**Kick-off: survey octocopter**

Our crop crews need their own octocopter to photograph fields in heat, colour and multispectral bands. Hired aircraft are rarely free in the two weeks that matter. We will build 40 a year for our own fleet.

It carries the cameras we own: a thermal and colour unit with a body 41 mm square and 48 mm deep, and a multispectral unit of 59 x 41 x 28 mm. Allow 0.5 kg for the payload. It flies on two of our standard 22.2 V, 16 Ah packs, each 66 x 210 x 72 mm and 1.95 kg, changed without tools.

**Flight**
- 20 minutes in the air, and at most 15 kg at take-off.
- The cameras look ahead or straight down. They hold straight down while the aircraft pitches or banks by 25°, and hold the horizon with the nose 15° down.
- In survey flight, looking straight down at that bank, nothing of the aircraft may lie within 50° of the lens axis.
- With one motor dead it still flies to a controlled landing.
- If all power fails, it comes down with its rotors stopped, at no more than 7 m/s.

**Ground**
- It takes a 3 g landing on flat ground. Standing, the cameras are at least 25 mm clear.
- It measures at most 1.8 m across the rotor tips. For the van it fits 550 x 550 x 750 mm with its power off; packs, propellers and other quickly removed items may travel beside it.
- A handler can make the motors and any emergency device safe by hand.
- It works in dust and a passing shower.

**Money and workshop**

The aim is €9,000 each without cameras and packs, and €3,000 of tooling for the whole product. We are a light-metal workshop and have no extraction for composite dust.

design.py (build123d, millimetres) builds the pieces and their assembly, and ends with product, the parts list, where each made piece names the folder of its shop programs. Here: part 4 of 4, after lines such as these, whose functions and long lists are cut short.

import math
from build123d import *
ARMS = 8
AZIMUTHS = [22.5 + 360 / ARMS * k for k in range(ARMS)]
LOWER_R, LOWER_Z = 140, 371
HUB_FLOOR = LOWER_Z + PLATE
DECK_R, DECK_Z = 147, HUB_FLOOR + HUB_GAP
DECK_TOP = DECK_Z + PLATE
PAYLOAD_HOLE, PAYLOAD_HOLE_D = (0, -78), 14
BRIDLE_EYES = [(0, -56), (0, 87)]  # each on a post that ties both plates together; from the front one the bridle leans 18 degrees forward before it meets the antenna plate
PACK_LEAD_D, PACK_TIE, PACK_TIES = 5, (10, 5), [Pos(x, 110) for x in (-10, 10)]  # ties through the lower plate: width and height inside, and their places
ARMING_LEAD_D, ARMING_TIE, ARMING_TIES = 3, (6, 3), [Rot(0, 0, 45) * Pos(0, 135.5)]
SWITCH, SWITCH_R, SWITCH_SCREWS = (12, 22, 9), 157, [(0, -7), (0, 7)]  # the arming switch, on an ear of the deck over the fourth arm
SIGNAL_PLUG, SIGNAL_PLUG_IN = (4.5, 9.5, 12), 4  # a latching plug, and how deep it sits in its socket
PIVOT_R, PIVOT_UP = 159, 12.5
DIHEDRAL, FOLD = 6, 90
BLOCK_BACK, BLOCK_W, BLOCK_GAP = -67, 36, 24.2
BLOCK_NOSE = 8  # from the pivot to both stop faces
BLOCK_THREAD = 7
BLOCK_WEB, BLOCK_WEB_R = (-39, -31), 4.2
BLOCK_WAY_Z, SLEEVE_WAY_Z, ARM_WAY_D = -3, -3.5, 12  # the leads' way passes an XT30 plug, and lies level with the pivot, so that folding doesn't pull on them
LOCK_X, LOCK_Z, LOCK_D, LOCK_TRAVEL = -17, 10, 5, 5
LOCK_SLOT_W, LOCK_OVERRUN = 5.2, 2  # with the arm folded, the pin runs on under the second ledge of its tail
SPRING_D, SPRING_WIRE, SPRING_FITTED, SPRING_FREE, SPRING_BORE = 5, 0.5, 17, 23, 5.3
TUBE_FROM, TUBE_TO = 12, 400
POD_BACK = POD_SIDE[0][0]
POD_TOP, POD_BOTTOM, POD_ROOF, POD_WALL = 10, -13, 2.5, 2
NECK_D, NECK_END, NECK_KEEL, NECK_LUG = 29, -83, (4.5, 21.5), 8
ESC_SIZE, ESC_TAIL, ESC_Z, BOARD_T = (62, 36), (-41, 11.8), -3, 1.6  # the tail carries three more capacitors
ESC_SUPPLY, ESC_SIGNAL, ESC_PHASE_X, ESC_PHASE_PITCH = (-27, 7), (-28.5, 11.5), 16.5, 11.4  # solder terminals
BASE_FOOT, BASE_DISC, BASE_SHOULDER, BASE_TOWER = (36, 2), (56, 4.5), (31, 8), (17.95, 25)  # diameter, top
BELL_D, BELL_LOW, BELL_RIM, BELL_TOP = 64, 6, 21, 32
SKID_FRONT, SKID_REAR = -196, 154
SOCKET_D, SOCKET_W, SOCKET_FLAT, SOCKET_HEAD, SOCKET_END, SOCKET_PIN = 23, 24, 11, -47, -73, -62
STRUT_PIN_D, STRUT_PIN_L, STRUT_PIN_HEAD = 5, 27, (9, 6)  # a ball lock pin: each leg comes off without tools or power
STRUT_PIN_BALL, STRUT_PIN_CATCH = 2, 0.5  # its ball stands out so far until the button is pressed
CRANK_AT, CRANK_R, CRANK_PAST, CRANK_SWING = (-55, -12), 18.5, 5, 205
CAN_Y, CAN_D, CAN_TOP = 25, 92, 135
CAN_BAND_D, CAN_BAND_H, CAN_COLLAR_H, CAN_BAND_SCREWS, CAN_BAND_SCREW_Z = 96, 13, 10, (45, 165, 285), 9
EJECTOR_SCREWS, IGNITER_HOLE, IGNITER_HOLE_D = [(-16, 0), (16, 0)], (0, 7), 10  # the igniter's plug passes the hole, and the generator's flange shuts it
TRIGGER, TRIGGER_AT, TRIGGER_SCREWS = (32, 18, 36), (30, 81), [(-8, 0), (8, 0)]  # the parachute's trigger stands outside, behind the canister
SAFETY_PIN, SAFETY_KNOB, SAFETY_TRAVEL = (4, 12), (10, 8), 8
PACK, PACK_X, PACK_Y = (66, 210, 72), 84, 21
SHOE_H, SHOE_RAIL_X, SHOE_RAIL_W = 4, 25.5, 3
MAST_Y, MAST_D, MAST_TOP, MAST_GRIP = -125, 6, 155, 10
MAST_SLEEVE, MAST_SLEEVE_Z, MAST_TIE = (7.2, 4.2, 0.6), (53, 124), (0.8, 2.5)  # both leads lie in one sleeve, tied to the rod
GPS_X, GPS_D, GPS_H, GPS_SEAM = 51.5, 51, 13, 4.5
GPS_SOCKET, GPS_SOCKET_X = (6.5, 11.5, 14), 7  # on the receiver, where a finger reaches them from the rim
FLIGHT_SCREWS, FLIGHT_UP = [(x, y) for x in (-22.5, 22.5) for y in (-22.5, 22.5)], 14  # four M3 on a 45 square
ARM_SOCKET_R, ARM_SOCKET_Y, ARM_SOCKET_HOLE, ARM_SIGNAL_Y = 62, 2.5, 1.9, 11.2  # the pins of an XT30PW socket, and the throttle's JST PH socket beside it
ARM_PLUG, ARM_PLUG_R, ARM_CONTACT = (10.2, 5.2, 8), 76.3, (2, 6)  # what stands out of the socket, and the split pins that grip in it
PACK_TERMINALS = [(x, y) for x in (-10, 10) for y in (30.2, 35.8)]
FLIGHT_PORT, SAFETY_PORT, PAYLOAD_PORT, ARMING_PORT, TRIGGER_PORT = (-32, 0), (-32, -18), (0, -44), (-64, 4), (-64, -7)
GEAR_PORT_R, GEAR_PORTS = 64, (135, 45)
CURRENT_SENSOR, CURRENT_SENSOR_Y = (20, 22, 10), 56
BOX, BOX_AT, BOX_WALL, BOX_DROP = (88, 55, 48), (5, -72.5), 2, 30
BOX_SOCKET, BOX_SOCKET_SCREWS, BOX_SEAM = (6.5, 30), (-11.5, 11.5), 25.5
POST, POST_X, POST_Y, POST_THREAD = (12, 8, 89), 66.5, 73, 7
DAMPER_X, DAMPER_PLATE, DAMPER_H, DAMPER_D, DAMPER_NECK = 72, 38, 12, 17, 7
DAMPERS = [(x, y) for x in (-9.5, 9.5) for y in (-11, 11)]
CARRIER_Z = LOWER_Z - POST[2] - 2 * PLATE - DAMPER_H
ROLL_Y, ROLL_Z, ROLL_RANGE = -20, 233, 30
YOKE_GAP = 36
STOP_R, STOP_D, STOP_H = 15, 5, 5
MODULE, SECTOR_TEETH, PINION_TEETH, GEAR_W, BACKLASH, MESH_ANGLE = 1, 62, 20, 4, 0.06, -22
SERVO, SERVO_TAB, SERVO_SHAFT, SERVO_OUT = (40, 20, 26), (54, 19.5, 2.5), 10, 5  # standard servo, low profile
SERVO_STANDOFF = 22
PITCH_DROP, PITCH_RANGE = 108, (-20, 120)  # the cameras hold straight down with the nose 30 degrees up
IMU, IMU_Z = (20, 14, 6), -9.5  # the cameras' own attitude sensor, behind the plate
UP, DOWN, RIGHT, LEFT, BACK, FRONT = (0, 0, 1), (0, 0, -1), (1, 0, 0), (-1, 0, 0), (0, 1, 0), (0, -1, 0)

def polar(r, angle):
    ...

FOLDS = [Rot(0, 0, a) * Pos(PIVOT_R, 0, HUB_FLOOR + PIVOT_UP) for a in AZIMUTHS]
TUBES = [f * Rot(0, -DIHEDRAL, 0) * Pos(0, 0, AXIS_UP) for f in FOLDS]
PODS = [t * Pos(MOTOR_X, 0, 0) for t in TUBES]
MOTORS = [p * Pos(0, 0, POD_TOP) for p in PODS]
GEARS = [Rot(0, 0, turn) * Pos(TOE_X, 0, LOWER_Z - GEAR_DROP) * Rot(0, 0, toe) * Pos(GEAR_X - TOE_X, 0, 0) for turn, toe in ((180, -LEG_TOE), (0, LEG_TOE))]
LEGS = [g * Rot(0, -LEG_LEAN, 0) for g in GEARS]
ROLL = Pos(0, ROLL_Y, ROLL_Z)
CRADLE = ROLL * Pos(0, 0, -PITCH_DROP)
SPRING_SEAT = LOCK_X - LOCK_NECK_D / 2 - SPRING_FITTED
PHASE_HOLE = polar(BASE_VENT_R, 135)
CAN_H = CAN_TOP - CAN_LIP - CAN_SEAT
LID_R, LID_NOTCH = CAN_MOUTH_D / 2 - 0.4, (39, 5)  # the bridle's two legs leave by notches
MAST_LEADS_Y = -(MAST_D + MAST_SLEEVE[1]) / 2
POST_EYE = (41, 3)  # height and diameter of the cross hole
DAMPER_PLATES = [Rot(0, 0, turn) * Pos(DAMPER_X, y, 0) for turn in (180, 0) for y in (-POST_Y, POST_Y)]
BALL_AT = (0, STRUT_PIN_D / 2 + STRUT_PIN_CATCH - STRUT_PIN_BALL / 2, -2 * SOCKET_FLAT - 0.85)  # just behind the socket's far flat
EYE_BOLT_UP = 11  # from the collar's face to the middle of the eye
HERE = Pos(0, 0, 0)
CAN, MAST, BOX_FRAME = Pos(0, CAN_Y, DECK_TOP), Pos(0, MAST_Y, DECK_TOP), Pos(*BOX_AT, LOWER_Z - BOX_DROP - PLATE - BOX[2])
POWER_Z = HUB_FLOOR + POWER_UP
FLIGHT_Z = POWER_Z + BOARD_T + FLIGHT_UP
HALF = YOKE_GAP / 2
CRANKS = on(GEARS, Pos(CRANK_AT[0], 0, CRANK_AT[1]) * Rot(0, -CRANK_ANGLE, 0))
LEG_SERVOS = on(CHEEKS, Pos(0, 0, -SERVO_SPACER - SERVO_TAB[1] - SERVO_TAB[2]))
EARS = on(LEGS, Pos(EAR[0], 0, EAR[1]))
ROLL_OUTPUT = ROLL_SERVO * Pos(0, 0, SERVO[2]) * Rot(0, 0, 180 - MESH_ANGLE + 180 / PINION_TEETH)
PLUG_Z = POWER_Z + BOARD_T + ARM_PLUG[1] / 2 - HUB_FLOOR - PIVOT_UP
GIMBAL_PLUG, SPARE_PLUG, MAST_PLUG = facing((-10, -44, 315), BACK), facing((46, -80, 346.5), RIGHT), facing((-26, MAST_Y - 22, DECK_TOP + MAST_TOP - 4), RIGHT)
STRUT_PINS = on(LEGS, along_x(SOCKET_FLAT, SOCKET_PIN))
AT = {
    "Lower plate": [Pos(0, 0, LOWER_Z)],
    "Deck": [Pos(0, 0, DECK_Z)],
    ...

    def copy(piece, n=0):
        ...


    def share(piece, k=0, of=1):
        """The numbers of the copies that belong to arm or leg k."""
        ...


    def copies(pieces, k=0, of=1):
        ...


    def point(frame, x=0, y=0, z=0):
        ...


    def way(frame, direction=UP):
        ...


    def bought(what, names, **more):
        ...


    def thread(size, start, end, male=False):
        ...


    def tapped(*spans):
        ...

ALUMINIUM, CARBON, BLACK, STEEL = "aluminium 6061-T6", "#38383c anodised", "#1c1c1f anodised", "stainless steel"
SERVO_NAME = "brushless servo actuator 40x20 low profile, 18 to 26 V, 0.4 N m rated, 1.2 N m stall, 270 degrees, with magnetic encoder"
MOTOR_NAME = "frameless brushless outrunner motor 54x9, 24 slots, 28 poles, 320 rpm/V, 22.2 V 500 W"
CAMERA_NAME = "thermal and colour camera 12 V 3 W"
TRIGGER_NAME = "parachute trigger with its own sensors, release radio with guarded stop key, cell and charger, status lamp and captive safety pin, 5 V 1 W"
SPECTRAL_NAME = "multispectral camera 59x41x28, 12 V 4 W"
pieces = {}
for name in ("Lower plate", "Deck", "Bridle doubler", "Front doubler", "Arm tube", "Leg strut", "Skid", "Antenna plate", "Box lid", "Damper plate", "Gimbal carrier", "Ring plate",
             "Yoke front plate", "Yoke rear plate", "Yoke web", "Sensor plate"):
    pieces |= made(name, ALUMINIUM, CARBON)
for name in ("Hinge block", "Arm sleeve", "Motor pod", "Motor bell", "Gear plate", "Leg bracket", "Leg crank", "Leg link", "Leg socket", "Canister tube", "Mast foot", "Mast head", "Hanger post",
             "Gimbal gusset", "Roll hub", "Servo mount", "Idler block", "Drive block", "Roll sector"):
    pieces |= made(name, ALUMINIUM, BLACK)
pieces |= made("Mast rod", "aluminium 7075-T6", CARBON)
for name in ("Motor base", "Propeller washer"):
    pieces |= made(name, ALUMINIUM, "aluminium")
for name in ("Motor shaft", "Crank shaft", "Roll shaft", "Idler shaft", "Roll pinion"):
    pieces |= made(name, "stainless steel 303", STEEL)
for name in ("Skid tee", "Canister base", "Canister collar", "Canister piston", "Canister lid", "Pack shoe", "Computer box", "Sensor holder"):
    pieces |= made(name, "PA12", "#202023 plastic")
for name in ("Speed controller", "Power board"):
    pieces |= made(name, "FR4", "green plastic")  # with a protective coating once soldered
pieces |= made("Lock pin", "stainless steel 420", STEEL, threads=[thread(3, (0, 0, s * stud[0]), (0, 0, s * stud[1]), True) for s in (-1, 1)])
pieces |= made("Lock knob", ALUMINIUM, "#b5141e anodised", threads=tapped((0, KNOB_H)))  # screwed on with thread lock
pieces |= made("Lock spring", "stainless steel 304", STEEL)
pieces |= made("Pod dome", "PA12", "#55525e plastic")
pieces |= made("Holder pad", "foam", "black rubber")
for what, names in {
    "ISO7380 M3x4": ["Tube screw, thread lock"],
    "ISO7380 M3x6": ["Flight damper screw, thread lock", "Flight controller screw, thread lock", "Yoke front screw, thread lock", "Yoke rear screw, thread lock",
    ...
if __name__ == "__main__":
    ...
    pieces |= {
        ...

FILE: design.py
        **bought("flanged button screw M3 x 8", ["Spline screw, thread lock"], finish=STEEL, material="stainless steel 304", threads=[thread(3, (0, 0, 0), (0, 0, -8), True)]),
        **bought("split rubber cable bush for a 12 mm hole in an 8 mm wall", ["Block grommet"], finish="black rubber", material="rubber EPDM"),
        **bought("rubber cable bush for a 12 mm hole in a 4 mm wall", ["Sleeve grommet"], finish="black rubber", material="rubber EPDM"),
        **bought("rubber cable bush for a 9 mm hole", ["Pod grommet"], finish="black rubber", material="rubber EPDM"),
        **bought("flanged polymer plain bearing 10 x 12 x 4", ["Pinion bush"], finish="#55565a plastic", material="acetal (POM)"),
        **bought("rubber grommet for a 14 mm hole in 2 mm sheet", ["Plate grommet"], finish="black rubber", material="rubber EPDM"),
        **bought("nylon pan head screw M2 x 8", ["Shear screw"], finish="black plastic", material="PA6", threads=[thread(2, (0, 0, 0), (0, 0, -8), True)]),
        **bought("grooved clevis pin 6 x 40", ["Leg pin"], finish=STEEL, material="stainless steel 304"),
        **bought("grooved clevis pin 5 x 24", ["Link pin"], finish=STEEL, material="stainless steel 304"),
        **bought("wave washer 6.2 x 8.2 x 0.1, 0.8 high, for a 686 bearing", ["Motor wave washer"], finish=STEEL, material="stainless spring steel 301", flexible=True),
        **bought("circlip DIN 471 6", ["Motor circlip"], finish=STEEL, material="stainless spring steel 301", flexible=True),
        **bought("flanged ball bearing F6800ZZ 10x19x5", ["Idler bearing outer ring", "Idler bearing inner ring"], finish=STEEL, material="stainless steel 420"),
        **bought("spacer 3.2 x 6 x 5", ["Board spacer", "Leg servo spacer"], finish="aluminium", material=ALUMINIUM),
        **bought("spacer 3.2 x 6 x 24", ["Ring spacer"], finish=BLACK, material=ALUMINIUM),
        **bought("spacer 6.1 x 8 x 2", ["Roll spacer"], finish="aluminium", material=ALUMINIUM),
        **bought("round standoff M3 x 5", ["Roll stop"], finish=BLACK, material=ALUMINIUM, threads=tapped((0, STOP_H))),
        **bought("hexagon standoff M3 x 36", ["Yoke standoff"], finish=BLACK, material=ALUMINIUM, threads=tapped((0, YOKE_GAP))),
        **bought("hexagon standoff M3 x 22", ["Servo standoff"], finish=BLACK, material=ALUMINIUM, threads=tapped((0, SERVO_STANDOFF))),
        **bought("hexagon standoff M3 x 30", ["Box standoff"], finish=BLACK, material=ALUMINIUM, threads=tapped((0, BOX_DROP))),
        **bought("anti-vibration standoff M3 x 14", ["Flight damper"], finish="black plastic", grams=1.5, threads=tapped((0, 5.5), (FLIGHT_UP, FLIGHT_UP - 5.5))),
        **bought("silicone gimbal damping ball, 200 g", ["Gimbal damper"], finish="#2c2c2e rubber", material="silicone", grams=2.5),
        **bought("ribbed rubber end cap for 12 mm tube", ["Skid cap"], finish="#f0382e rubber", material="rubber EPDM", grams=11),
        **bought(MOTOR_NAME, ["Motor stator"], finish="#6d7560 paint", material="electrical steel M270-35A", grams=85),
        **bought(MOTOR_NAME, ["Stator winding"], finish="copper", material="copper", grams=51),
        **bought(MOTOR_NAME, ["Magnet rotor"], finish=STEEL, grams=31),
        **bought("carbon propeller 17 x 5.8 inch, clockwise", ["Propeller CW"], finish="#56545a plastic", material="carbon fibre", grams=27),
        **bought("carbon propeller 17 x 5.8 inch, anticlockwise", ["Propeller CCW"], finish="#56545a plastic", material="carbon fibre", grams=27),
        **bought(SERVO_NAME, ["Leg servo"], finish="black paint", grams=46),
        **bought(SERVO_NAME, ["Gimbal servo"], finish="#7a2462 paint", grams=46),
        **bought(SERVO_NAME, ["Servo output", "Leg servo output"], finish=STEEL, grams=2, threads=tapped((SERVO_OUT, SERVO_OUT - 7))),
        **bought("lithium polymer battery 6S 22.2 V 16 Ah, with protection board, thermistor and balance lead", ["Battery pack"], finish="#1b1b1e plastic", grams=1950),
        **bought("hook-and-loop strap 20 x 350", ["Pack strap"], finish="#101012 plastic", material="fabric", grams=9),
        **bought("XT90-S anti-spark plug and socket, 90 A", ["Pack plug"], finish="#f0b428 plastic", grams=15),
        **bought("XT30U keyed plug, 30 A", ["Arm plug"], finish="#f0b428 plastic", grams=1.5),
        **bought("XT30PW keyed board socket, 30 A", ["Arm socket"], finish="#f0b428 plastic", grams=2),
        **bought("keyed 16-way push-pull plug and socket, 3 A", ["Gimbal plug"], finish="black plastic", grams=7),
        **bought("JST RCY keyed plug, 3 A", ["Spare plug"], finish="#e0302a plastic", grams=1),
        **bought("keyed 6-way plug and socket, 1 A", ["Mast lead plug"], finish="white plastic", grams=1),
        **bought("keyed latching 6-way plug, 1 A", ["Antenna plug", "Arming plug", "Trigger plug"], finish="black plastic", grams=0.5),
        **bought("keyed latching 6-way in-line socket, 1 A", ["Antenna socket"], finish="black plastic", grams=1),
        **bought("keyed latching 2-way igniter plug with shorting clip, 3 A", ["Igniter plug"], finish="#f0b428 plastic", grams=0.5),
        **bought("Hall current sensor 200 A, 5 V 0.1 W", ["Current sensor"], finish="#23407a plastic", grams=12),
        **bought("flight controller with dual IMU, barometer and two supply inputs, 5 V 2 W", ["Flight controller"], finish="#33353a plastic", grams=38),
        **bought("control receiver and data radio, 5 V 1 W", ["Control receiver"], finish="#3c3c40 plastic", grams=18),
        **bought("two-pole arming switch with latching socket, 5 V", ["Arming switch"], finish="black plastic", grams=5, threads=[thread(2.5, (x, y, 0), (x, y, 5)) for x, y in SWITCH_SCREWS]),
        **bought("flat radio antenna 2.4 GHz", ["Radio antenna"], finish="#8a8a8e plastic", grams=2),
        **bought("GNSS receiver with compass, 5 V 0.5 W", ["Satellite antenna"], finish="#232327 plastic", grams=33),
        **bought("parachute gas generator with electric igniter", ["Parachute ejector"], finish="aluminium", grams=45, threads=[thread(3, (x, y, 0), (x, y, BLOCK_THREAD)) for x, y in EJECTOR_SCREWS]),
        **bought(TRIGGER_NAME, ["Parachute trigger"], finish="black plastic", grams=30, threads=[thread(3, (x, y, 0), (x, y, BLOCK_THREAD)) for x, y in TRIGGER_SCREWS]),
        **bought(TRIGGER_NAME, ["Trigger safety pin"], finish="#e0302a plastic", grams=1),
        **bought("packed parachute 6 m2 with sleeved aramid bridle", ["Parachute"], finish="orange plastic", material="fabric", grams=230),
        **bought("single-board computer 65x30, 5 V 3 W", ["Payload computer"], finish="green plastic", grams=16),
        **bought("gimbal controller with camera trigger, for a remote IMU, 5 V 0.5 W", ["Gimbal controller"], finish="blue plastic", grams=8),
        **bought("six-axis camera IMU, 5 V 0.1 W", ["Camera IMU"], finish="black plastic", grams=3, threads=[thread(2, (0, 0, IMU[2]), (0, 0, IMU[2] - 4.5))]),
        **bought("video transmitter 12 V 3 W", ["Video transmitter"], finish="#48464a paint", grams=28),
        **bought("panel USB socket", ["Data socket"], finish="black plastic", grams=5, threads=[thread(2.5, (x, 0, 0), (x, 0, -8)) for x in BOX_SOCKET_SCREWS]),
        **bought(CAMERA_NAME, ["Thermal camera"], finish="#2b2b31 paint", grams=215),
        **bought(CAMERA_NAME, ["Thermal lens ring"], finish="aluminium", grams=4),
        **bought(CAMERA_NAME, ["Thermal lens"], finish="#0c0c10 plastic", grams=6),
        **bought(CAMERA_NAME, ["Colour lens"], finish="#0e2c30 plastic", grams=1),
        **bought(CAMERA_NAME, ["Camera case screw"], finish=STEEL, material="stainless steel 304"),
        **bought(SPECTRAL_NAME, ["Multispectral camera"], finish="#1e78c8 plastic", grams=71),
        **bought(SPECTRAL_NAME, ["Multispectral filter"], finish="#d8a028 paint", grams=1),
    }

    ON_ARM = ["Arm sleeve", "Arm tube", "Pivot screw, thread lock", "Tube screw, thread lock", "Pinch screw, thread lock", "Pod pin, thread lock", "Motor pod", "Pod dome", "Dome screw, thread lock",
              "Speed controller", "Controller screw, thread lock", "Motor screw, thread lock", "Motor base", "Motor stator", "Stator winding", "Motor bearing outer ring", "Sleeve grommet", "Pod grommet"]
    ON_ROTOR = ["Motor bell", "Motor bearing inner ring", "Motor wave washer", "Motor circlip", "Motor shaft", "Magnet rotor", "Propeller washer", "Propeller screw, thread lock"]
    ON_LEG = ["Leg socket", "Radio antenna", "Radio antenna screw, thread lock", "Link pin", "Link pin clip"]
    ON_STRUT = ["Leg strut", "Strut bolt", "Leg nut", "Skid tee", "Skid", "Skid cap"]
    ON_CRANK = ["Leg crank", "Crank shaft", "Crank screw, thread lock", "Crank pin", "Leg servo output"]
    ON_YOKE = ["Yoke front plate", "Yoke rear plate", "Roll bearing inner ring", "Roll shaft", "Roll spacer", "Roll shaft screw, thread lock", "Yoke standoff", "Yoke front screw, thread lock",
               "Yoke rear screw, thread lock", "Roll stop", "Servo standoff", "Servo screw, thread lock", "Gimbal servo", "Servo mount", "Yoke web", "Idler bearing outer ring", "Pinion bush"]
    ON_CRADLE = ["Sensor plate", "Spline screw, thread lock", "Idler bearing inner ring", "Idler shaft", "Pitch stop", "Idler block", "Idler set screw, thread lock", "Drive block",
                 "Sensor plate screw, thread lock", "Thermal camera", "Thermal lens ring", "Thermal lens", "Colour lens", "Camera screw", "Camera nut", "Multispectral camera",
                 "Multispectral filter", "Sensor holder", "Holder pad", "Holder insert", "Holder screw, thread lock", "Camera case screw", "Camera IMU", "IMU screw, thread lock"]
    SIDES = ("left", "right")
    PROPELLERS = [(("Propeller CW", "Propeller CCW")[k % 2], k // 2) for k in range(ARMS)]

    def put(piece, numbers=None, side=UP, travel=20, also=(), **more):
        """Steps that bring copies in from one side of their own frames; copies that come the same way share a step."""
        steps = {}
        for n in share(piece) if numbers is None else numbers:
            steps.setdefault(tuple(way(AT[piece][n], side)), []).extend(copy(p, n) for p in (piece, *also))
        return [{"put": names, "from": list(direction), "travel": travel, **more} for direction, names in steps.items()]

    def first(piece, n=0):
        return [{"put": [copy(piece, n)]}]

    def aside(name, steps, direction=None, travel=50):
        """Builds a group aside and puts it in."""
        return [{"group": name, "steps": steps}, {"put": ["@" + name], **({"from": list(direction), "travel": travel} if direction else {})}]

    bodies, joints, stops, joins, drives, springs, loops, cables = {"frame": ["Lower plate-1"]}, [], [], [], [], [], [], []
    block_steps, arm_steps, gear_steps, leg_steps, propeller_steps = [], [], [], [], []

    def cable(d, colour, *points, of="rubber"):
        """points: (body, frame, x, y, z); the cable runs smoothly through them."""
        spots_ = [Vector(point(frame, *xyz)) for _, frame, *xyz in points]
        runs = [(b - a).normalized() for a, b in zip(spots_, spots_[1:])]
        ways = [runs[0], *((a + b).normalized() for a, b in zip(runs, runs[1:])), runs[-1]]
        cables.append({"d": d, "finish": f"{colour} {of}", "through": [[p[0], list(at), [round(v, 4) for v in w]] for p, at, w in zip(points, spots_, ways)]})

    # For transport, unpowered: packs and propellers come off (the lock on the propellers' screws is a nylon patch that bears being undone), and the skids are set on
    # two blocks, 100 high. The front and rear arms fold down, and the aircraft stands on their pods; both legs are unpinned, and the side arms fold.
    # It is then 480 x 480 x 680, with the cameras 135 clear of the floor.
    PIN_OUT, STRUT_OUT = STRUT_PIN_L + 5, 500  # the legs are taken right away

    def unpinned(side):
        return {f"{side} pin button": STRUT_PIN_CATCH, f"{side} strut pin": PIN_OUT}

    for k in range(ARMS):
        arm, rotor, lock, fold = (f"{word} {k + 1}" for word in ("arm", "rotor", "lock", "fold"))
        sleeve, block, pin, tube, shaft, base, bell = (copy(p, k) for p in ("Arm sleeve", "Hinge block", "Lock pin", "Arm tube", "Motor shaft", "Motor base", "Motor bell"))

        def own(piece, side=UP, travel=20, **more):
            return put(piece, share(piece, k, ARMS), side, travel, **more)

        outward = polar(1, AZIMUTHS[k])[0]
        beside = SIDES[outward > 0]
        leg_off = {**unpinned(beside), f"{beside} strut": STRUT_OUT} if abs(outward) > 0.5 else {}
        bodies[arm] = copies(ON_ARM, k, ARMS)
        bodies[rotor] = copies(ON_ROTOR, k, ARMS) + [copy(*PROPELLERS[k])]
        bodies[lock] = copies(["Lock pin", "Lock knob"], k, ARMS)
        joints += [
            {"name": lock, "type": "slide", "on": "frame", "moves": lock, "at": point(FOLDS[k], LOCK_X, 0, LOCK_Z), "axis": way(FOLDS[k], LEFT), "range": [0, LOCK_TRAVEL]},
            {"name": fold, "type": "hinge", "on": "frame", "moves": arm, "at": point(FOLDS[k]), "axis": way(FOLDS[k], BACK), "range": [0, FOLD], "holds_by": [pin, sleeve],
             "after": {lock: LOCK_TRAVEL, **leg_off}, "lifted": True},
            {"name": rotor, "type": "hinge", "on": arm, "moves": rotor, "at": point(MOTORS[k], 0, 0, BELL_TOP), "axis": way(MOTORS[k])},
        ]
        stops += [{"joint": lock, "at": 0, "between": [pin, sleeve]}, {"joint": lock, "at": LOCK_TRAVEL, "between": [pin, block]},
                  {"joint": fold, "at": 0, "between": [sleeve, block]}, {"joint": fold, "at": FOLD, "between": [sleeve, block]}]
        springs.append({"copy": copy("Lock spring", k), "from": ["frame", point(FOLDS[k], SPRING_SEAT, 0, LOCK_Z)], "to": [lock, point(FOLDS[k], SPRING_SEAT + SPRING_FITTED, 0, LOCK_Z)]})
        drives.append({"joint": rotor, "by": [copy("Motor stator", k), copy("Magnet rotor", k)], "rated": 0.45, "peak": 0.65, "speed": 5800 * 6})
        joins += [[sleeve, tube, "clamp"], [copy("Motor pod", k), tube, "clamp"], [copy("Motor stator", k), base, "glue"], [copy("Magnet rotor", k), bell, "glue"],
                  [shaft, bell, "press"], [copy("Motor circlip", k), shaft, "snap"], [copy("Arm socket", k), "Power board-1", "solder"], [copy("Arm plug", k), copy("Arm socket", k), "press"]]
        joins += [[copy(f"{place} grommet", k), seat, "press"] for place, seat in (("Block", block), ("Sleeve", sleeve), ("Pod", copy("Motor pod", k)))]
        joins += [[c, seat, "press"] for piece, seat in (("Motor bearing outer ring", base), ("Block dowel", block)) for c in copies([piece], k, ARMS)]

        past_spring = [way(FOLDS[k], (LOCK_OVERRUN / 2, 0, 0)), way(FOLDS[k], (0, 50, 0))]  # the pin goes in just ahead of the guide, while a blade holds the spring back
        block_steps += aside(f"block {k + 1}", first("Hinge block", k) + own("Block dowel", DOWN) + own("Lock spring", UP, 50) + own("Lock pin", UP, 50, path=past_spring) + own("Lock knob"), UP)
        bell_steps = first("Motor bell", k) + own("Motor shaft", UP, 40) + own("Magnet rotor", DOWN, 30) + own("Motor wave washer", DOWN, 30)
        motor_steps = (first("Motor base", k) + put("Motor bearing outer ring", [2 * k], DOWN, also=["Motor bearing inner ring"])
                       + put("Motor bearing outer ring", [2 * k + 1], also=["Motor bearing inner ring"]) + own("Motor stator", UP, 30, also=["Stator winding"])
                       + aside(f"bell {k + 1}", bell_steps, way(MOTORS[k])) + own("Motor circlip", DOWN))
        arm_steps += aside(arm, first("Motor pod", k) + own("Pod grommet", DOWN, 30) + aside(f"motor {k + 1}", motor_steps, way(MOTORS[k])) + own("Motor screw, thread lock", UP, 40) + own("Speed controller", UP, 30)
                           + own("Controller screw, thread lock", UP, 30) + own("Pod dome", DOWN) + own("Dome screw, thread lock") + own("Arm tube", LEFT, 50) + own("Pod pin, thread lock")
                           + aside(f"sleeve {k + 1}", first("Arm sleeve", k) + own("Sleeve grommet", DOWN, 50), way(TUBES[k], LEFT))
                           + own("Tube screw, thread lock") + own("Pinch screw, thread lock"), way(FOLDS[k], RIGHT)) + own("Pivot screw, thread lock")
        arm_steps += own("Block grommet", DOWN, 12) + own("Arm lead tie", in_place="tied") + own("Arm plug", UP, 8)
        propeller_steps += put(PROPELLERS[k][0], [PROPELLERS[k][1]]) + own("Propeller washer") + own("Propeller screw, thread lock")

        # Supply pair and signal pair, from their plugs at the power board through block, sleeve and tube to the speed controller; the bow behind the block lets the plugs come out
        for d, colour, y, z, (r, start), (end_x, end_y) in ((3.5, "red", -2, -1.4, (ARM_PLUG_R + ARM_PLUG[2], -ARM_SOCKET_Y), (ESC_SUPPLY[0], -ESC_SUPPLY[1])),
                                                            (3.5, "black", 2, -1.4, (ARM_PLUG_R + ARM_PLUG[2], ARM_SOCKET_Y), ESC_SUPPLY), (2, "white", 0, 2, (ARM_SOCKET_R + 6, ARM_SIGNAL_Y), ESC_SIGNAL)):
            cable(d, colour, ("frame", FOLDS[k], r - PIVOT_R, start, PLUG_Z), ("frame", FOLDS[k], r - PIVOT_R + 3, start, PLUG_Z + 0.5), ("frame", FOLDS[k], BLOCK_BACK + 8, y + start / 4, BLOCK_WAY_Z + z + 6),
                  ("frame", FOLDS[k], BLOCK_WEB[0] - 4, y, BLOCK_WAY_Z + z), ("frame", FOLDS[k], BLOCK_WEB[1] + 2, y, BLOCK_WAY_Z + z),
                  (arm, TUBES[k], BLOCK_NOSE - 2, y, SLEEVE_WAY_Z + z), (arm, TUBES[k], TUBE_FROM + 12, y, SLEEVE_WAY_Z + z), (arm, PODS[k], NECK_END + 20, y, z), (arm, PODS[k], POD_BACK, y, z + 0.5),
                  (arm, PODS[k], -34, end_y * 0.8, z + 2), (arm, PODS[k], end_x, end_y, ESC_Z))
        # The three phases, through base and roof
        for n, (x, y) in enumerate(polar(1.8, a) for a in (90, 330, 210)):
            x, y = PHASE_HOLE[0] + x, PHASE_HOLE[1] + y
            cable(3, "black", (arm, MOTORS[k], x, y, BASE_DISC[1] + 1), (arm, MOTORS[k], x, y, 0), (arm, MOTORS[k], x, y, -POD_ROOF - 2), (arm, PODS[k], x + 12, 15 - 4 * n, 1.5), (arm, PODS[k], ESC_PHASE_X - 8, (1 - n) * ESC_PHASE_PITCH + 2, 2.5),
                  (arm, PODS[k], ESC_PHASE_X, (1 - n) * ESC_PHASE_PITCH, ESC_Z))

    for k, side in enumerate(SIDES):
        leg, crank, link, strut, strut_pin, button = (f"{side} {word}" for word in ("leg", "crank", "link", "strut", "strut pin", "pin button"))
        socket, tube, pin, ball = (copy(p, k) for p in ("Leg socket", "Leg strut", "Strut pin", "Strut pin ball"))

        def own(piece, side=UP, travel=20, **more):
            return put(piece, share(piece, k, 2), side, travel, **more)

        bodies[leg], bodies[strut], bodies[strut_pin], bodies[button] = copies(ON_LEG, k, 2), copies(ON_STRUT, k, 2), [pin], [ball]
        bodies[crank], bodies[link] = copies(ON_CRANK, k, 2), [copy("Leg link", k)]
        axis = way(GEARS[k], FRONT)
        joints += [
            {"name": crank, "type": "hinge", "on": "frame", "moves": crank, "at": point(CRANKS[k]), "axis": axis, "range": [0, CRANK_SWING], "lifted": True},
            {"name": link, "type": "hinge", "on": crank, "moves": link, "at": point(CRANKS[k], CRANK_R), "axis": axis},  # link and leg swing only as the crank leads them
            {"name": leg, "type": "hinge", "on": "frame", "moves": leg, "at": point(GEARS[k]), "axis": axis},
            {"name": strut_pin, "type": "slide", "on": leg, "moves": strut_pin, "at": point(STRUT_PINS[k]), "axis": way(STRUT_PINS[k]), "range": [0, PIN_OUT], "comes_out": True,
             "holds_by": [ball, socket], "after": {button: STRUT_PIN_CATCH}},
            {"name": button, "type": "slide", "on": strut_pin, "moves": button, "at": point(STRUT_PINS[k], *BALL_AT), "axis": way(STRUT_PINS[k], FRONT), "range": [0, STRUT_PIN_CATCH],
             "holds_by": [ball, pin]},
            {"name": strut, "type": "slide", "on": leg, "moves": strut, "at": point(LEGS[k], 0, 0, SOCKET_PIN), "axis": way(LEGS[k], DOWN), "range": [0, STRUT_OUT], "comes_out": True,
             "holds_by": [pin, tube], "after": unpinned(side), "lifted": True},
        ]
        loops.append({"between": [link, leg], "at": point(EARS[k]), "axis": axis})
        stops += [{"joint": crank, "at": 0, "between": [copy("Leg link", k), copy("Crank shaft", k)]}, {"joint": strut, "at": 0, "between": [tube, socket]},
                  {"joint": strut_pin, "at": 0, "between": [pin, socket]}]
        drives.append({"joint": crank, "by": [copy("Leg servo", k), copy("Leg servo output", k)], "rated": 0.4, "peak": 1.2, "speed": 100})
        joins += [[c, copy("Skid", k), "press"] for c in copies(["Skid cap"], k, 2)] + [[copy("Skid", k), copy("Skid tee", k), "glue"], [copy("Crank pin", k), copy("Leg crank", k), "press"]]
        joins += [[copy(name + " clip", k), copy(name, k), "snap"] for name in ("Leg pin", "Link pin")]
        linkage = aside(crank, first("Leg crank", k) + own("Leg link", FRONT, 40) + own("Crank pin", DOWN, 30), way(GEARS[k], DOWN))
        gear_steps += aside(f"{side} retract", first("Leg bracket", k) + linkage + own("Crank shaft", DOWN, 40) + own("Crank screw, thread lock") + own("Leg servo spacer")
                            + own("Leg servo", DOWN, also=["Leg servo output"]) + own("Leg servo screw, thread lock", UP, 30), DOWN)
        leg_steps += aside(leg, first("Leg socket", k) + own("Radio antenna", DOWN) + own("Radio antenna screw, thread lock"), way(LEGS[k], DOWN))
        leg_steps += own("Leg pin", UP, 45) + own("Leg pin clip", LEFT, 12) + own("Link pin", UP, 26) + own("Link pin clip", LEFT, 10)
        leg_steps += aside(strut, first("Leg strut", k) + own("Skid tee", DOWN, 40) + own("Skid", BACK, SKID_REAR - SKID_FRONT) + own("Strut bolt", UP, 40) + own("Leg nut") + own("Skid cap", UP, 40), way(LEGS[k], DOWN))
        leg_steps += own("Strut pin", UP, PIN_OUT, also=["Strut pin ball"])

    bodies["safety pin"] = ["Trigger safety pin-1"]
    joints.append({"name": "safety pin", "type": "slide", "on": "frame", "moves": "safety pin", "at": point(AT["Trigger safety pin"][0]), "axis": list(BACK), "range": [0, SAFETY_TRAVEL],
                   "holds_by": ["Trigger safety pin-1", "Parachute trigger-1"]})
    stops += [{"joint": "safety pin", "at": at, "between": ["Trigger safety pin-1", "Parachute trigger-1"]} for at in (0, SAFETY_TRAVEL)]

    bodies["yoke"] = copies(ON_YOKE)
    bodies["pinion"] = ["Roll pinion-1", "Servo output-1", "Pinion screw, thread lock-1"]
    bodies["cradle"] = copies(ON_CRADLE) + ["Servo output-2"]
    joints += [
        {"name": "gimbal roll", "type": "hinge", "on": "frame", "moves": "yoke", "at": point(ROLL), "axis": list(BACK), "range": [-ROLL_RANGE, ROLL_RANGE]},
        {"name": "roll servo", "type": "hinge", "on": "yoke", "moves": "pinion", "at": point(ROLL_OUTPUT), "axis": list(BACK)},  # turns only 93 degrees each way, with the roll
        {"name": "gimbal pitch", "type": "hinge", "on": "yoke", "moves": "cradle", "at": point(CRADLE), "axis": list(RIGHT), "range": list(PITCH_RANGE)},
    ]
    ROLL_RATIO = SECTOR_TEETH / PINION_TEETH
    drives += [{"joint": "gimbal roll", "by": ["Gimbal servo-1", "Servo output-1"], "rated": 1.1, "peak": 3.3, "speed": 100},
               {"joint": "gimbal pitch", "by": ["Gimbal servo-2", "Servo output-2"], "rated": 0.4, "peak": 1.2, "speed": 100}]

    for pieces_, seat, how in (
        (["Lid insert"], "Canister lid-1", "press"), (["Holder insert"], "Sensor holder-1", "press"),  # melted in
        (["Deck nut"], "Deck-1", "press"),  # self-clinching
        (["Pitch stop"], "Idler block-1", "press"), (["Pinion bush"], "Yoke rear plate-1", "press"), (["Mast pin"], "Mast rod-1", "press"),
        (["Roll bearing outer ring"], "Roll hub-1", "press"), (["Idler bearing outer ring"], "Yoke web-1", "press"),
        (["Canister base", "Canister collar"], "Canister tube-1", "glue"), (["Mast foot", "Mast head"], "Mast rod-1", "glue"), (["Yoke web"], "Yoke front plate-1", "glue"),
        (["Notch trim"], "Deck-1", "glue"),
        # These are stuck on with double-sided tape, and peel off for changing
        (["Satellite antenna"], "Antenna plate-1", "glue"), (["Control receiver"], "Lower plate-1", "glue"), (["Antenna socket"], "Control receiver-1", "glue"),
        (["Gimbal controller", "Video transmitter"], "Computer box-1", "glue"), (["Holder pad"], "Sensor holder-1", "glue"), (["Current sensor"], "Power board-1", "glue"),
        (["Gimbal damper"], "Gimbal carrier-1", "snap"),  # rubber lips, buttoned in like the grommets
        (["Pack strap"], "Deck-1", "tie"),  # closed by hook and loop
        (["Mast tie"], "Mast rod-1", "tie"), (["Mast tie"], "Mast sleeve-1", "tie"), (["Pack lead tie", "Arming lead tie"], "Lower plate-1", "tie"),
    ):
        joins += [[c, seat, how] for c in copies(pieces_)]
    joins += [[c, copy("Damper plate", k), "snap"] for k in range(4) for c in copies(["Gimbal damper"], k, 4)]
    joins += [[c, seat, "snap"] for c, seat in zip(copies(["Plate grommet"]), ("Lower plate-1", "Box lid-1"))]
    joins += [[c, seat, "glue"] for c, seat in zip(copies(["Bridle doubler", "Front doubler"]), ("Deck-1", "Deck-1", "Lower plate-1", "Lower plate-1"))]
    joins += [[copy(piece, k), copy("Battery pack", k), how] for k in range(2) for piece, how in (("Pack strap", "tie"), ("Pack shoe", "glue"))]

    # Supply: two 6S packs in parallel give 22.2 V, 62 A hovering and 175 A at peak, by XT90-S plugs and 10 AWG leads, through a Hall sensor, to the power board.
    #   22.2 V: a 30 A fuse, an XT30 plug and a 14 AWG pair for each speed controller (22 A peak); each drives its motor by three phase leads, and senses back-EMF.
    #   22.2 V: a 2 A fuse for each leg servo and a 3 A fuse for the two gimbal servos (1 A each at stall).
    #   5 V flight, 3 A converter, 0.9 A drawn: flight controller, receiver, both GNSS receivers, current sensor and arming switch, and nothing else.
    #   5 V payload, 3 A converter, 1 A drawn: behind a 2 A fuse the computer, gimbal controller and camera IMU; behind a 0.5 A fuse the charger of the parachute trigger's cell;
    #     ahead of both, the flight controller's second input.
    #   12 V, 3 A converter, 0.9 A drawn: cameras, video transmitter and the spare plug.
    # Signals: the flight controller reads receiver, GNSS, voltage, current, arming switch and parachute status; through the computer it commands the gimbal
    #   controller, which reads the IMU on the sensor plate and sets the gimbal servos; each servo has its own driver and encoder.
    #   Each leg servo has a channel of its own, and the left one's is reversed, since the two cranks turn in opposite senses.
    # Motor stop: each throttle pulse reaches its speed controller through a resistor alone, and a transistor of its own shorts it while the cut line is driven high.
    #   No broken lead, open plug or dead rail drives that line, and a failed transistor costs one rotor. Two things do: the parachute trigger, from its own cell,
    #   before it fires, or while the stop key of its release radio is set, which blocks its igniter too; and the arming switch at SAFE.
    #   Key and switch do nothing while the flight controller signals that it is flying. If that signal dies in the air with all power, the
    #   trigger goes on ignoring the key until its own sensors show it at rest. The switch's second pole must close before the
    #   controller will arm, so a broken arming lead shows on the ground. All these plugs latch.
    # Parachute: the trigger fires on its own sensors, on the pilot's release radio, or on the flight controller's fire line. It reports safety pin, cell and igniter by
    #   its lamp and its status line, and the controller won't arm without that. Its safety pin, pushed in, shorts the igniter; so does the igniter's plug when pulled.
    # Data and signal leads, and those of GNSS receivers, sensors, servos, cameras and transmitter, hold several cores each and are drawn as one
    def fixed(d, colour, *points):
        cable(d, colour, *(("frame", HERE, *p) for p in points))

    PACK_TOP, PACK_BACK, BOARD_TOP = DECK_TOP + SHOE_H + PACK[2], PACK_Y + PACK[1] / 2, POWER_Z + BOARD_T
    WINDOW_Z = BOARD_TOP + CURRENT_SENSOR[1] - CURRENT_SENSOR[0] / 2
    PACK_RUNS = {  # from the ties round the bridle post to the board's terminals; the plus leads pass the current sensor
        (-1, "red"): [(-10, 87, 381), (-5, 73, 389), (-2.6, 62, WINDOW_Z), (-2.6, 51, WINDOW_Z), (-5.5, 43, 389.5), (-8.8, 38, 385), (*PACK_TERMINALS[1], BOARD_TOP)],
        (1, "red"): [(10, 87, 381), (5, 73, 389), (2.6, 62, WINDOW_Z), (2.6, 51, WINDOW_Z), (0, 40, 391), (-6, 32.5, 386.5), (*PACK_TERMINALS[0], BOARD_TOP)],
        (-1, "black"): [(-15, 87, 384), (-15, 66, 393), (-13.5, 52, 397), (-6, 41, 398.5), (3, 33.5, 395), (8.3, 30.6, 387.5), (*PACK_TERMINALS[2], BOARD_TOP)],
        (1, "black"): [(15, 87, 384), (15, 66, 392), (14.5, 51, 392), (12, 41, 387.5), (*PACK_TERMINALS[3], BOARD_TOP)],
    }
    for s, plug, tie, coupling, leads in zip((-1, 1), AT["Pack plug"], AT["Pack lead tie"], AT["Antenna plug"], (((-103, 13), (-72, 12)), ((58, 29), (104, 27)))):
        x, y, z = point(plug)
        for colour, t, (start, rise) in zip(("black", "red"), (-1, 1), leads):
            fixed(PACK_LEAD_D, colour, (start, PACK_BACK - 16, PACK_TOP - 1), (start, PACK_BACK - 12, PACK_TOP + 0.7 * rise), ((start + x) / 2, PACK_BACK + 1, PACK_TOP + rise),
                  (x + 5 * t, y, max(z + 51, PACK_TOP + 4)), (x + 5 * t, y, z + 42))
            # From the plug down through the deck's notch, and under their tie
            (lane, tie_y, _), aft = point(tie, -s * t * PACK_LEAD_D / 2), 3 + 3 * s * t
            fixed(PACK_LEAD_D, colour, (x + 5 * t, y, z), (x + 5 * t - 2.5 * s, y + aft / 4, z - 7), (0.7 * (x + 5 * t), y + aft, (z + DECK_TOP) / 2 - 1), (lane + 9 * s, y + aft, DECK_TOP + 11), (lane - 2.5 * s, y + aft, DECK_Z + 1),
                  (lane - s, y - 3 + aft / 2, HUB_FLOOR + 15), (lane, tie_y + 12, HUB_FLOOR + 5.5), *((lane, tie_y + off, HUB_FLOOR + PACK_LEAD_D / 2) for off in (2, -5)), *PACK_RUNS[s, colour])
        # GNSS lead: down the mast in its sleeve and round the deck's edge to its plug at the rim; the left one has another plug under the antenna
        aerial = [(s * GPS_X, MAST_Y - GPS_D / 2 - 3, DECK_TOP + MAST_TOP + 6), (s * 42, MAST_Y - 36, DECK_TOP + MAST_TOP - 1)]
        if s < 0:
            fixed(3, "black", *aerial, point(MAST_PLUG, 0, 0, -4), point(MAST_PLUG))
        fixed(3, "black", *([*aerial, (16, MAST_Y - 18, DECK_TOP + MAST_TOP - 7)] if s > 0 else [point(MAST_PLUG, 0, 0, z) for z in (9, 13)]), (s * 4, MAST_Y - 9, DECK_TOP + MAST_TOP - 15),
              *((s * 1.5, MAST_Y + MAST_LEADS_Y, DECK_TOP + z) for z in (MAST_SLEEVE_Z[1] + 5, 100, 75, MAST_SLEEVE_Z[0] - 5)), (-8 + 3 * s, MAST_Y - 12, DECK_TOP + 24), (-3 + 2 * s, -DECK_R - 1, DECK_TOP + 6),
              (3 * s, -DECK_R - 5, DECK_Z - 9), point(coupling, 0, 0, SIGNAL_PLUG[2] + 7), point(coupling, 0, 0, SIGNAL_PLUG[2]))
        fixed(3, "black", *(point(coupling, 0, 0, SIGNAL_PLUG_IN - GPS_SOCKET[2] - z) for z in (0, 8)), (9 * s, -80, DECK_Z - 9), (9.5 * s, -56, DECK_Z - 6), (8 * s, -36, DECK_Z - 8), (7 * s, -22, FLIGHT_Z + 5))
        # Servo lead and radio antenna lead, through the windows of the lower plate; the antenna's passes the leg's axis, so that its length holds as the leg swings
        k = (s + 1) // 2
        leg, (port_x, port_y) = f"{SIDES[k]} leg", polar(GEAR_PORT_R, GEAR_PORTS[k])
        fixed(2.5, "black", point(LEG_SERVOS[k], SERVO_SHAFT - SERVO[0] / 2, 0, 6), (s * 64, 39, 351), (s * 68, 38, 364), (s * 70, 38.5, HUB_FLOOR + 1), (s * 63, 48, BOARD_TOP + 9), (s * 52, 49, BOARD_TOP + 15),
              (port_x, port_y, BOARD_TOP + 6))
        cable(1.5, "black", (leg, LEGS[k], -36, 0, SOCKET_HEAD), (leg, LEGS[k], -37, -10 * s, -41), (leg, LEGS[k], -22, -22 * s, -24), (leg, LEGS[k], -2, -27 * s, -4),
              ("frame", GEARS[k], -12, -33 * s, 1), ("frame", HERE, s * 92, -37, 356), ("frame", HERE, s * 76, -37, 364), ("frame", HERE, s * 70, -38, HUB_FLOOR + 1), ("frame", HERE, s * 58, -58, HUB_FLOOR + 2),
              ("frame", HERE, s * 31, -77, HUB_FLOOR + 2), ("frame", HERE, s * 14, -88, HUB_FLOOR + 3), ("frame", HERE, s * 10, -104, HUB_FLOOR + 4))
    for colour, x in (("red", 0), ("black", 2.5), ("white", 5)):  # receiver
        fixed(2, colour, (x - 16, -128, HUB_FLOOR + 4), (x - 24, -134, HUB_FLOOR + 12), (x - 21, -122, HUB_FLOOR + 24), (x - 16, -92, FLIGHT_Z + 3), (x - 17, -60, FLIGHT_Z + 3), (x - 16, -22, FLIGHT_Z + 5))
    fixed(3, "white", (-18, 0, FLIGHT_Z + 5), (-29, 0, FLIGHT_Z + 2), (*FLIGHT_PORT, BOARD_TOP + 4))  # both supplies and the pulses between flight controller and power board
    fixed(2.5, "white", (-18, -12, FLIGHT_Z + 5), (-28, -14, FLIGHT_Z + 3), (*SAFETY_PORT, BOARD_TOP + 4))  # flying and fire out, arming switch and parachute status in
    fixed(2, "white", (0, CURRENT_SENSOR_Y - 5, BOARD_TOP + 20), (-4, 43, FLIGHT_Z + 10), (-4, 32, FLIGHT_Z + 8), (-3, 22, FLIGHT_Z + 5))  # current sensor
    # The leads of arming switch and parachute trigger stay on the power board, and are plugged in above the deck once it is on
    arming, link, igniter = (AT[name][0] * Pos(0, 0, SIGNAL_PLUG[2]) for name in ("Arming plug", "Trigger plug", "Igniter plug"))
    fixed(ARMING_LEAD_D, "red", point(arming), point(arming, 0, -3, 7), point(arming, 0, -12, 11), point(arming, 0, -24, 5), point(arming, 2, -40, -20), (*polar(154, 137), HUB_FLOOR + 12),
          *(point(AT["Arming lead tie"][0], 0, y, ARMING_LEAD_D / 2) for y in (5, -5)), (-74, 74, HUB_FLOOR + 6), (-61, 58, HUB_FLOOR + 19), (-61, 38, DECK_Z - 8), (-63, 16, DECK_Z - 8), (-64, 6, BOARD_TOP + 13),
          (*ARMING_PORT, BOARD_TOP + 4))
    fixed(3, "black", point(link), point(link, 0, -2, 8), (22, 118, DECK_TOP + 13), (1, 122, DECK_TOP + 6), (-5, 117, DECK_Z - 3), (-10, 102, DECK_Z - 5), (-14, 86, DECK_Z - 6), (-30, 58, DECK_Z - 4), (-50, 20, DECK_Z - 5),
          (-60, -2, BOARD_TOP + 17), (*TRIGGER_PORT, BOARD_TOP + 4))
    fixed(2, "yellow", point(CAN, *IGNITER_HOLE, 1), (1.5, 33, DECK_Z - 1), (8, 38, DECK_Z - 4.5), (19, 52, DECK_Z - 4), (18, 72, DECK_Z - 5), (11, 90, DECK_Z - 5), (5, 107, DECK_Z - 5), (3, 114, DECK_Z + 1),
          (8, 113, DECK_TOP + 9), point(igniter, 0, -2, 7), point(igniter))
    for colour, x in (("orange", -3.3), ("black", -1.1), ("yellow", 1.1), ("red", 3.3)):  # 22.2 V, ground, 12 V and 5 V round the bridle post to the gimbal controller, which passes them on
        wide = x + math.copysign(7, x)
        fixed(2, colour, (1.9 * x, PAYLOAD_PORT[1], BOARD_TOP + 7), (wide, -49, BOARD_TOP + 14), (wide, -59, BOARD_TOP + 15), (1.3 * x, -73, BOARD_TOP + 8),
              *((x, PAYLOAD_HOLE[1], z) for z in (HUB_FLOOR + 4, LOWER_Z - 4, LOWER_Z - BOX_DROP - 5)), (x + 12, -66, 324), (x + 20, -55, 320))
    fixed(3, "white", (3, -22, FLIGHT_Z + 5), (5, -38, FLIGHT_Z + 5), (13, -54, FLIGHT_Z + 5), (6, -76, FLIGHT_Z - 1),
          *((0, PAYLOAD_HOLE[1] - 3, z) for z in (HUB_FLOOR + 4, LOWER_Z - 4, LOWER_Z - BOX_DROP - 5, 305)))  # data to the computer
    for colour, x in (("red", 0), ("black", 2.5)):
        fixed(2, colour, (x + 26, -55, 312), (x + 25, -64, 312), (x + 22, -70, 305))  # computer
        fixed(2, colour, (8, -55, 319 + x), (-10, -64, 319 + x), (-30, -72.5, 319.7 + x), (-39, -72.5, 319.7 + x))  # video transmitter
    fixed(2, "white", (21, -55, 312), (20, -64, 312), (17, -70, 305))  # commands from the computer to the gimbal controller
    fixed(2.5, "red", (4.2, PAYLOAD_PORT[1] - 1.5, BOARD_TOP + 7), (9, -51, BOARD_TOP + 10.5), (9, -60, BOARD_TOP + 10.5), (4, -71, BOARD_TOP + 5), *((2, PAYLOAD_HOLE[1] + 3, z) for z in (HUB_FLOOR + 4, LOWER_Z - 4)), (23, -80, 357), (32, -80, 348), point(SPARE_PLUG))
    fixed(3, "black", (11.5, -90, 321), (11.5, -80, 316), (11.5, -76, 305))  # data socket
    # Servo and camera leads leave the box by one plug, pass the ring plates and run inside the yoke; the lead of cameras and IMU goes through the hollow idler
    fixed(4, "black", (6, -55, 315), (0, -62, 315), (-9, -57, 315), point(GIMBAL_PLUG, 0, 0, -4), point(GIMBAL_PLUG))
    out = [("frame", GIMBAL_PLUG, 0, 0, 14), ("frame", HERE, -10, -23, 308), ("frame", ROLL, -12, -3, 48), ("frame", ROLL, -9, -3, 27)]
    cable(2, "red", *out, ("yoke", ROLL, 16, -3, 16), ("yoke", ROLL, 40, -8, -1), ("yoke", ROLL, 50, -10, -5.5))
    cable(2, "black", *out, ("yoke", ROLL, 18, 0, 17), ("yoke", ROLL, 62, 0, -1), ("yoke", ROLL, 77, 0, -9), ("yoke", ROLL, 81, 0, -30), ("yoke", ROLL, 78, 0, 30 - PITCH_DROP))
    cable(3, "black", *out, ("yoke", ROLL, -26, 0, 4), ("yoke", ROLL, -70, 0, -28), ("yoke", CRADLE, -82, 0, 20), ("yoke", CRADLE, -79, 0, 3), ("yoke", CRADLE, -71, 0, 0),
          ("cradle", CRADLE, -48, 0, 0), ("cradle", CRADLE, -38, 0, 8), ("cradle", CRADLE, -38, 0, 40), ("cradle", CRADLE, -30, 0, 54), ("cradle", CRADLE, -14, 0, 45.5))
    cable(3, "black", ("cradle", CRADLE, -20.5, 4, 12), ("cradle", CRADLE, -34, 6, -4), ("cradle", CRADLE, -34, 10, -36), ("cradle", CRADLE, -22, 20, -50), ("cradle", CRADLE, -8, 10, -52))
    cable(1.5, "black", ("cradle", CRADLE, -IMU[0] / 2, -HALF + 3, IMU_Z), ("cradle", CRADLE, -24, -11, -7), ("cradle", CRADLE, -36, -3, -1), ("cradle", CRADLE, -46, -1, 0))

    # Cords: the parachute's bridle to its two eye bolts, and at each post a safety loop through two dampers, which catches the gimbal if they tear
    def cord(d, colour, frame, *points):
        cable(d, colour, *(("frame", frame, *p) for p in points), of="fabric")

    # Each leg of the bridle leaves by a notch in the lid and runs down outside the canister. Drawn out they are 800 long and meet over the centre of mass,
    # so that a pull toward the mast comes on the rear one and slackens the front one.
    for (_, y), s in zip(BRIDLE_EYES, (-1, 1)):
        eye, wall = y - CAN_Y, CAN_BAND_D / 2 + 2
        foot = [(2, -wall, 30), (4, -wall - 4, 17), (6, eye + 14, EYE_BOLT_UP)] if s < 0 else [(2, wall, 42), (5, wall + 1, 28), (6, eye - 6, EYE_BOLT_UP + 6)]
        cord(3, "black", CAN, (0, s * (LID_NOTCH[0] + 1.5), CAN_TOP - 8), (0, s * 42.5, CAN_TOP - 1), (0, s * 46.5, CAN_TOP + 2), (0, s * wall, CAN_TOP - 2), (0, s * wall, CAN_TOP - 14), (0, s * wall, CAN_TOP - 26), *foot,
             (2, eye - s, EYE_BOLT_UP + 2), (-3, eye - s, EYE_BOLT_UP + 2), (-5, eye - 6 * s, EYE_BOLT_UP + 6))
    for frame in DAMPER_PLATES:
        (x, y), post, eye = DAMPERS[-1], POST_X - DAMPER_X, LOWER_Z - POST[2] + POST_EYE[0]
        half = [(x, 0, CARRIER_Z - 8), (x, y, CARRIER_Z - 3), (x, y, LOWER_Z - POST[2] + 3), (post + 3, POST[1] / 2 + 4, eye - 5), (post, POST[1] / 2, eye)]
        cord(1, "black", frame, *half, *((x, -y, z) for x, y, z in half[::-1]))

    box_steps = (first("Computer box") + put("Data socket", side=DOWN, travel=6, path=[[0, 4, 0], [0, 0, 40]]) + put("Socket screw, thread lock") + put("Payload computer", travel=50)
                 + put("Computer screw", travel=50) + put("Gimbal controller", side=BACK, travel=40) + put("Video transmitter", side=DOWN) + put("Box lid") + put("Plate grommet", [1]))
    board_steps = (first("Power board") + put("Arm socket", side=BACK) + put("Flight damper") + put("Flight damper screw, thread lock") + put("Flight controller") + put("Flight controller screw, thread lock") + put("Current sensor"))
    canister_steps = (aside("canister base", first("Canister base") + put("Parachute ejector", travel=40) + put("Ejector screw, thread lock"), UP) + put("Canister screw, thread lock", travel=40)
                      + put("Canister tube", travel=40) + put("Band screw") + put("Canister collar")
                      + aside("piston", first("Canister piston") + put("Piston seal", side=DOWN), UP, CAN_H) + put("Parachute", travel=CAN_H)
                      + aside("canister lid", first("Canister lid") + put("Lid insert"), UP) + put("Shear screw"))
    mast_steps = (put("Mast rod") + put("Mast head") + put("Mast pin") + put("Antenna plate") + put("Antenna plate screw, thread lock") + put("Satellite antenna") + put("Mast lead plug", side=DOWN)
                  + put("Mast sleeve", side=FRONT) + put("Mast tie", in_place="tied"))
    deck_steps = (first("Deck") + put("Bridle doubler", [0, 1], DOWN) + put("Deck nut") + put("Notch trim", side=BACK, travel=45) + put("Arming switch") + put("Switch screw, thread lock") + canister_steps
                  + put("Parachute trigger", also=["Trigger safety pin"]) + put("Trigger screw, thread lock") + put("Mast foot") + put("Mast screw") + put("Mast nut"))
    sensor_steps = (first("Sensor plate") + put("Drive block", side=RIGHT) + put("Sensor plate screw, thread lock", [2, 3])
                    + aside("pitch servo", first("Servo mount") + put("Gimbal servo", [1], also=["Servo output"], travel=30) + put("Servo screw, thread lock", range(4, 8)), RIGHT)
                    + put("Spline screw, thread lock") + aside("idler block", first("Idler block") + put("Pitch stop", side=DOWN), BACK) + put("Sensor plate screw, thread lock", [0, 1])
                    + aside("idler", first("Yoke web") + put("Idler bearing outer ring", side=DOWN, also=["Idler bearing inner ring"]) + put("Idler shaft", side=DOWN, travel=30), LEFT)
                    + put("Idler set screw, thread lock") + put("Camera IMU", side=DOWN) + put("IMU screw, thread lock")
                    + put("Thermal camera", travel=50, also=["Thermal lens ring", "Thermal lens", "Colour lens", "Camera case screw"]) + put("Camera screw") + put("Camera nut")
                    + put("Multispectral camera", side=DOWN, also=["Multispectral filter"]) + aside("holder", first("Sensor holder") + put("Holder insert") + put("Holder pad", travel=40), BACK, 60) + put("Holder screw, thread lock"))
    yoke_steps = (first("Yoke front plate") + put("Yoke standoff", side=DOWN) + put("Servo standoff") + put("Roll stop") + aside("cradle", sensor_steps, BACK, 60) + put("Yoke web", [1], RIGHT)
                  + put("Yoke front screw, thread lock") + put("Gimbal servo", [0], also=["Servo output"], travel=40) + put("Servo screw, thread lock", range(4))
                  + put("Roll pinion") + put("Pinion screw, thread lock"))
    gimbal_steps = (first("Roll hub") + put("Roll bearing outer ring", [0], DOWN, also=["Roll bearing inner ring"]) + put("Roll bearing outer ring", [1], also=["Roll bearing inner ring"])
                    + put("Ring plate", [0]) + put("Hub screw, thread lock") + put("Ring plate", [1], DOWN) + put("Roll sector", side=DOWN) + put("Sector screw, thread lock")
                    + put("Ring spacer", [0, 1], LEFT) + put("Ring spacer", [2, 3], RIGHT) + put("Gimbal gusset", side=BACK) + put("Ring screw, thread lock", travel=40)
                    + put("Gimbal carrier", side=DOWN, travel=10, path=[[0, 0, -3], [0, 200, 0]]) + put("Gusset screw, thread lock") + put("Roll shaft", side=DOWN, travel=40) + put("Roll spacer", side=DOWN)
                    + aside("yoke", yoke_steps, FRONT, 100) + aside("rear plate", first("Yoke rear plate") + put("Pinion bush", side=DOWN), BACK, 60) + put("Yoke rear screw, thread lock") + put("Roll shaft screw, thread lock"))
    pack_steps = [step for k in range(2) for step in aside(f"pack {k + 1}", first("Battery pack", k) + put("Pack shoe", [k], DOWN), UP)]
    order = (first("Lower plate") + put("Plate grommet", [0]) + block_steps + put("Block screw, thread lock") + put("Gear plate", [0]) + put("Gear plate", [1], DOWN) + put("Gear plate screw, thread lock")
             + gear_steps + put("Bracket screw, thread lock", travel=50) + put("Front doubler", side=DOWN) + put("Bridle doubler", [2], DOWN) + put("Bridle post", travel=50) + put("Bridle post washer") + put("Bridle post screw, thread lock") + put("Box standoff", side=DOWN) + put("Box screw, thread lock", travel=50)
             + put("Board spacer", travel=50) + aside("boards", board_steps, UP) + put("Board screw", travel=50) + put("Board nut", travel=40) + put("Pack lead tie", in_place="tied")
             + put("Arming lead tie", in_place="tied") + put("Control receiver", travel=50) + put("Antenna socket", side=RIGHT, travel=50) + leg_steps
             + put("Hanger post", side=DOWN) + put("Damper plate", side=DOWN) + put("Post screw, thread lock", travel=50) + aside("box", box_steps, DOWN) + put("Box closing screw, thread lock", travel=60)
             + put("Spare plug", side=UP, travel=10, path=[[0, -15, 0], [100, 0, 0]]) + arm_steps + aside("deck", deck_steps, UP) + put("Deck screw, thread lock", travel=150) + put("Bridle eye bolt, thread lock", travel=40) + mast_steps
             + put("Antenna plug") + put("Arming plug") + put("Trigger plug") + put("Igniter plug") + put("Gimbal damper", side=DOWN) + aside("gimbal", gimbal_steps, DOWN, 80) + put("Gimbal plug", travel=10)
             + pack_steps + put("Pack strap", in_place="threaded") + put("Pack plug", side=BACK) + propeller_steps)

    def spin(turns):
        return {f"rotor {k + 1}": 360 * turns * (1 if k % 2 else -1) for k in range(ARMS)}

    product = {
        "name": "Survey octocopter drone with camera gimbal",
        "yearly": 40,
        "pieces": pieces,
        "bodies": bodies,
        "joins": joins,
        "joints": joints,
        "stops": stops,
        "loops": loops,
        "couples": [{"follows": "roll servo", "drive": "gimbal roll", "ratio": ROLL_RATIO, "between": ["Roll pinion-1", "Roll sector-1"]}],
        "springs": springs,
        "drives": drives,
        "tools": [{"on": "Sensor plate-1", "at": point(CRADLE, 0, -HALF, 0), "payload_kg": 0.5}],
        "balances": True,  # it flies
        "cables": cables,
        "order": order,
        "show": [
            {"move": {"safety pin": SAFETY_TRAVEL}, "seconds": 0.3},
            {"move": spin(2), "seconds": 1, "steady": True},
            {"move": {**spin(6), "left crank": CRANK_SWING, "right crank": CRANK_SWING}, "seconds": 1.5, "steady": True},
            {"move": {**spin(9), "gimbal pitch": 90, "gimbal roll": 20}, "seconds": 1.2, "steady": True},
            {"move": {**spin(12), "gimbal pitch": 45, "gimbal roll": -20}, "seconds": 1.2, "steady": True},
            {"move": {**spin(16), "gimbal pitch": 0, "gimbal roll": 0, "left crank": 0, "right crank": 0}, "seconds": 1.5, "steady": True},
        ],
        "spec": {"grams": 11500, "volts": 22.2, "watts": 1400, "run_hours": 0.33, "use": "outdoor", "rpm": 5800},
    }
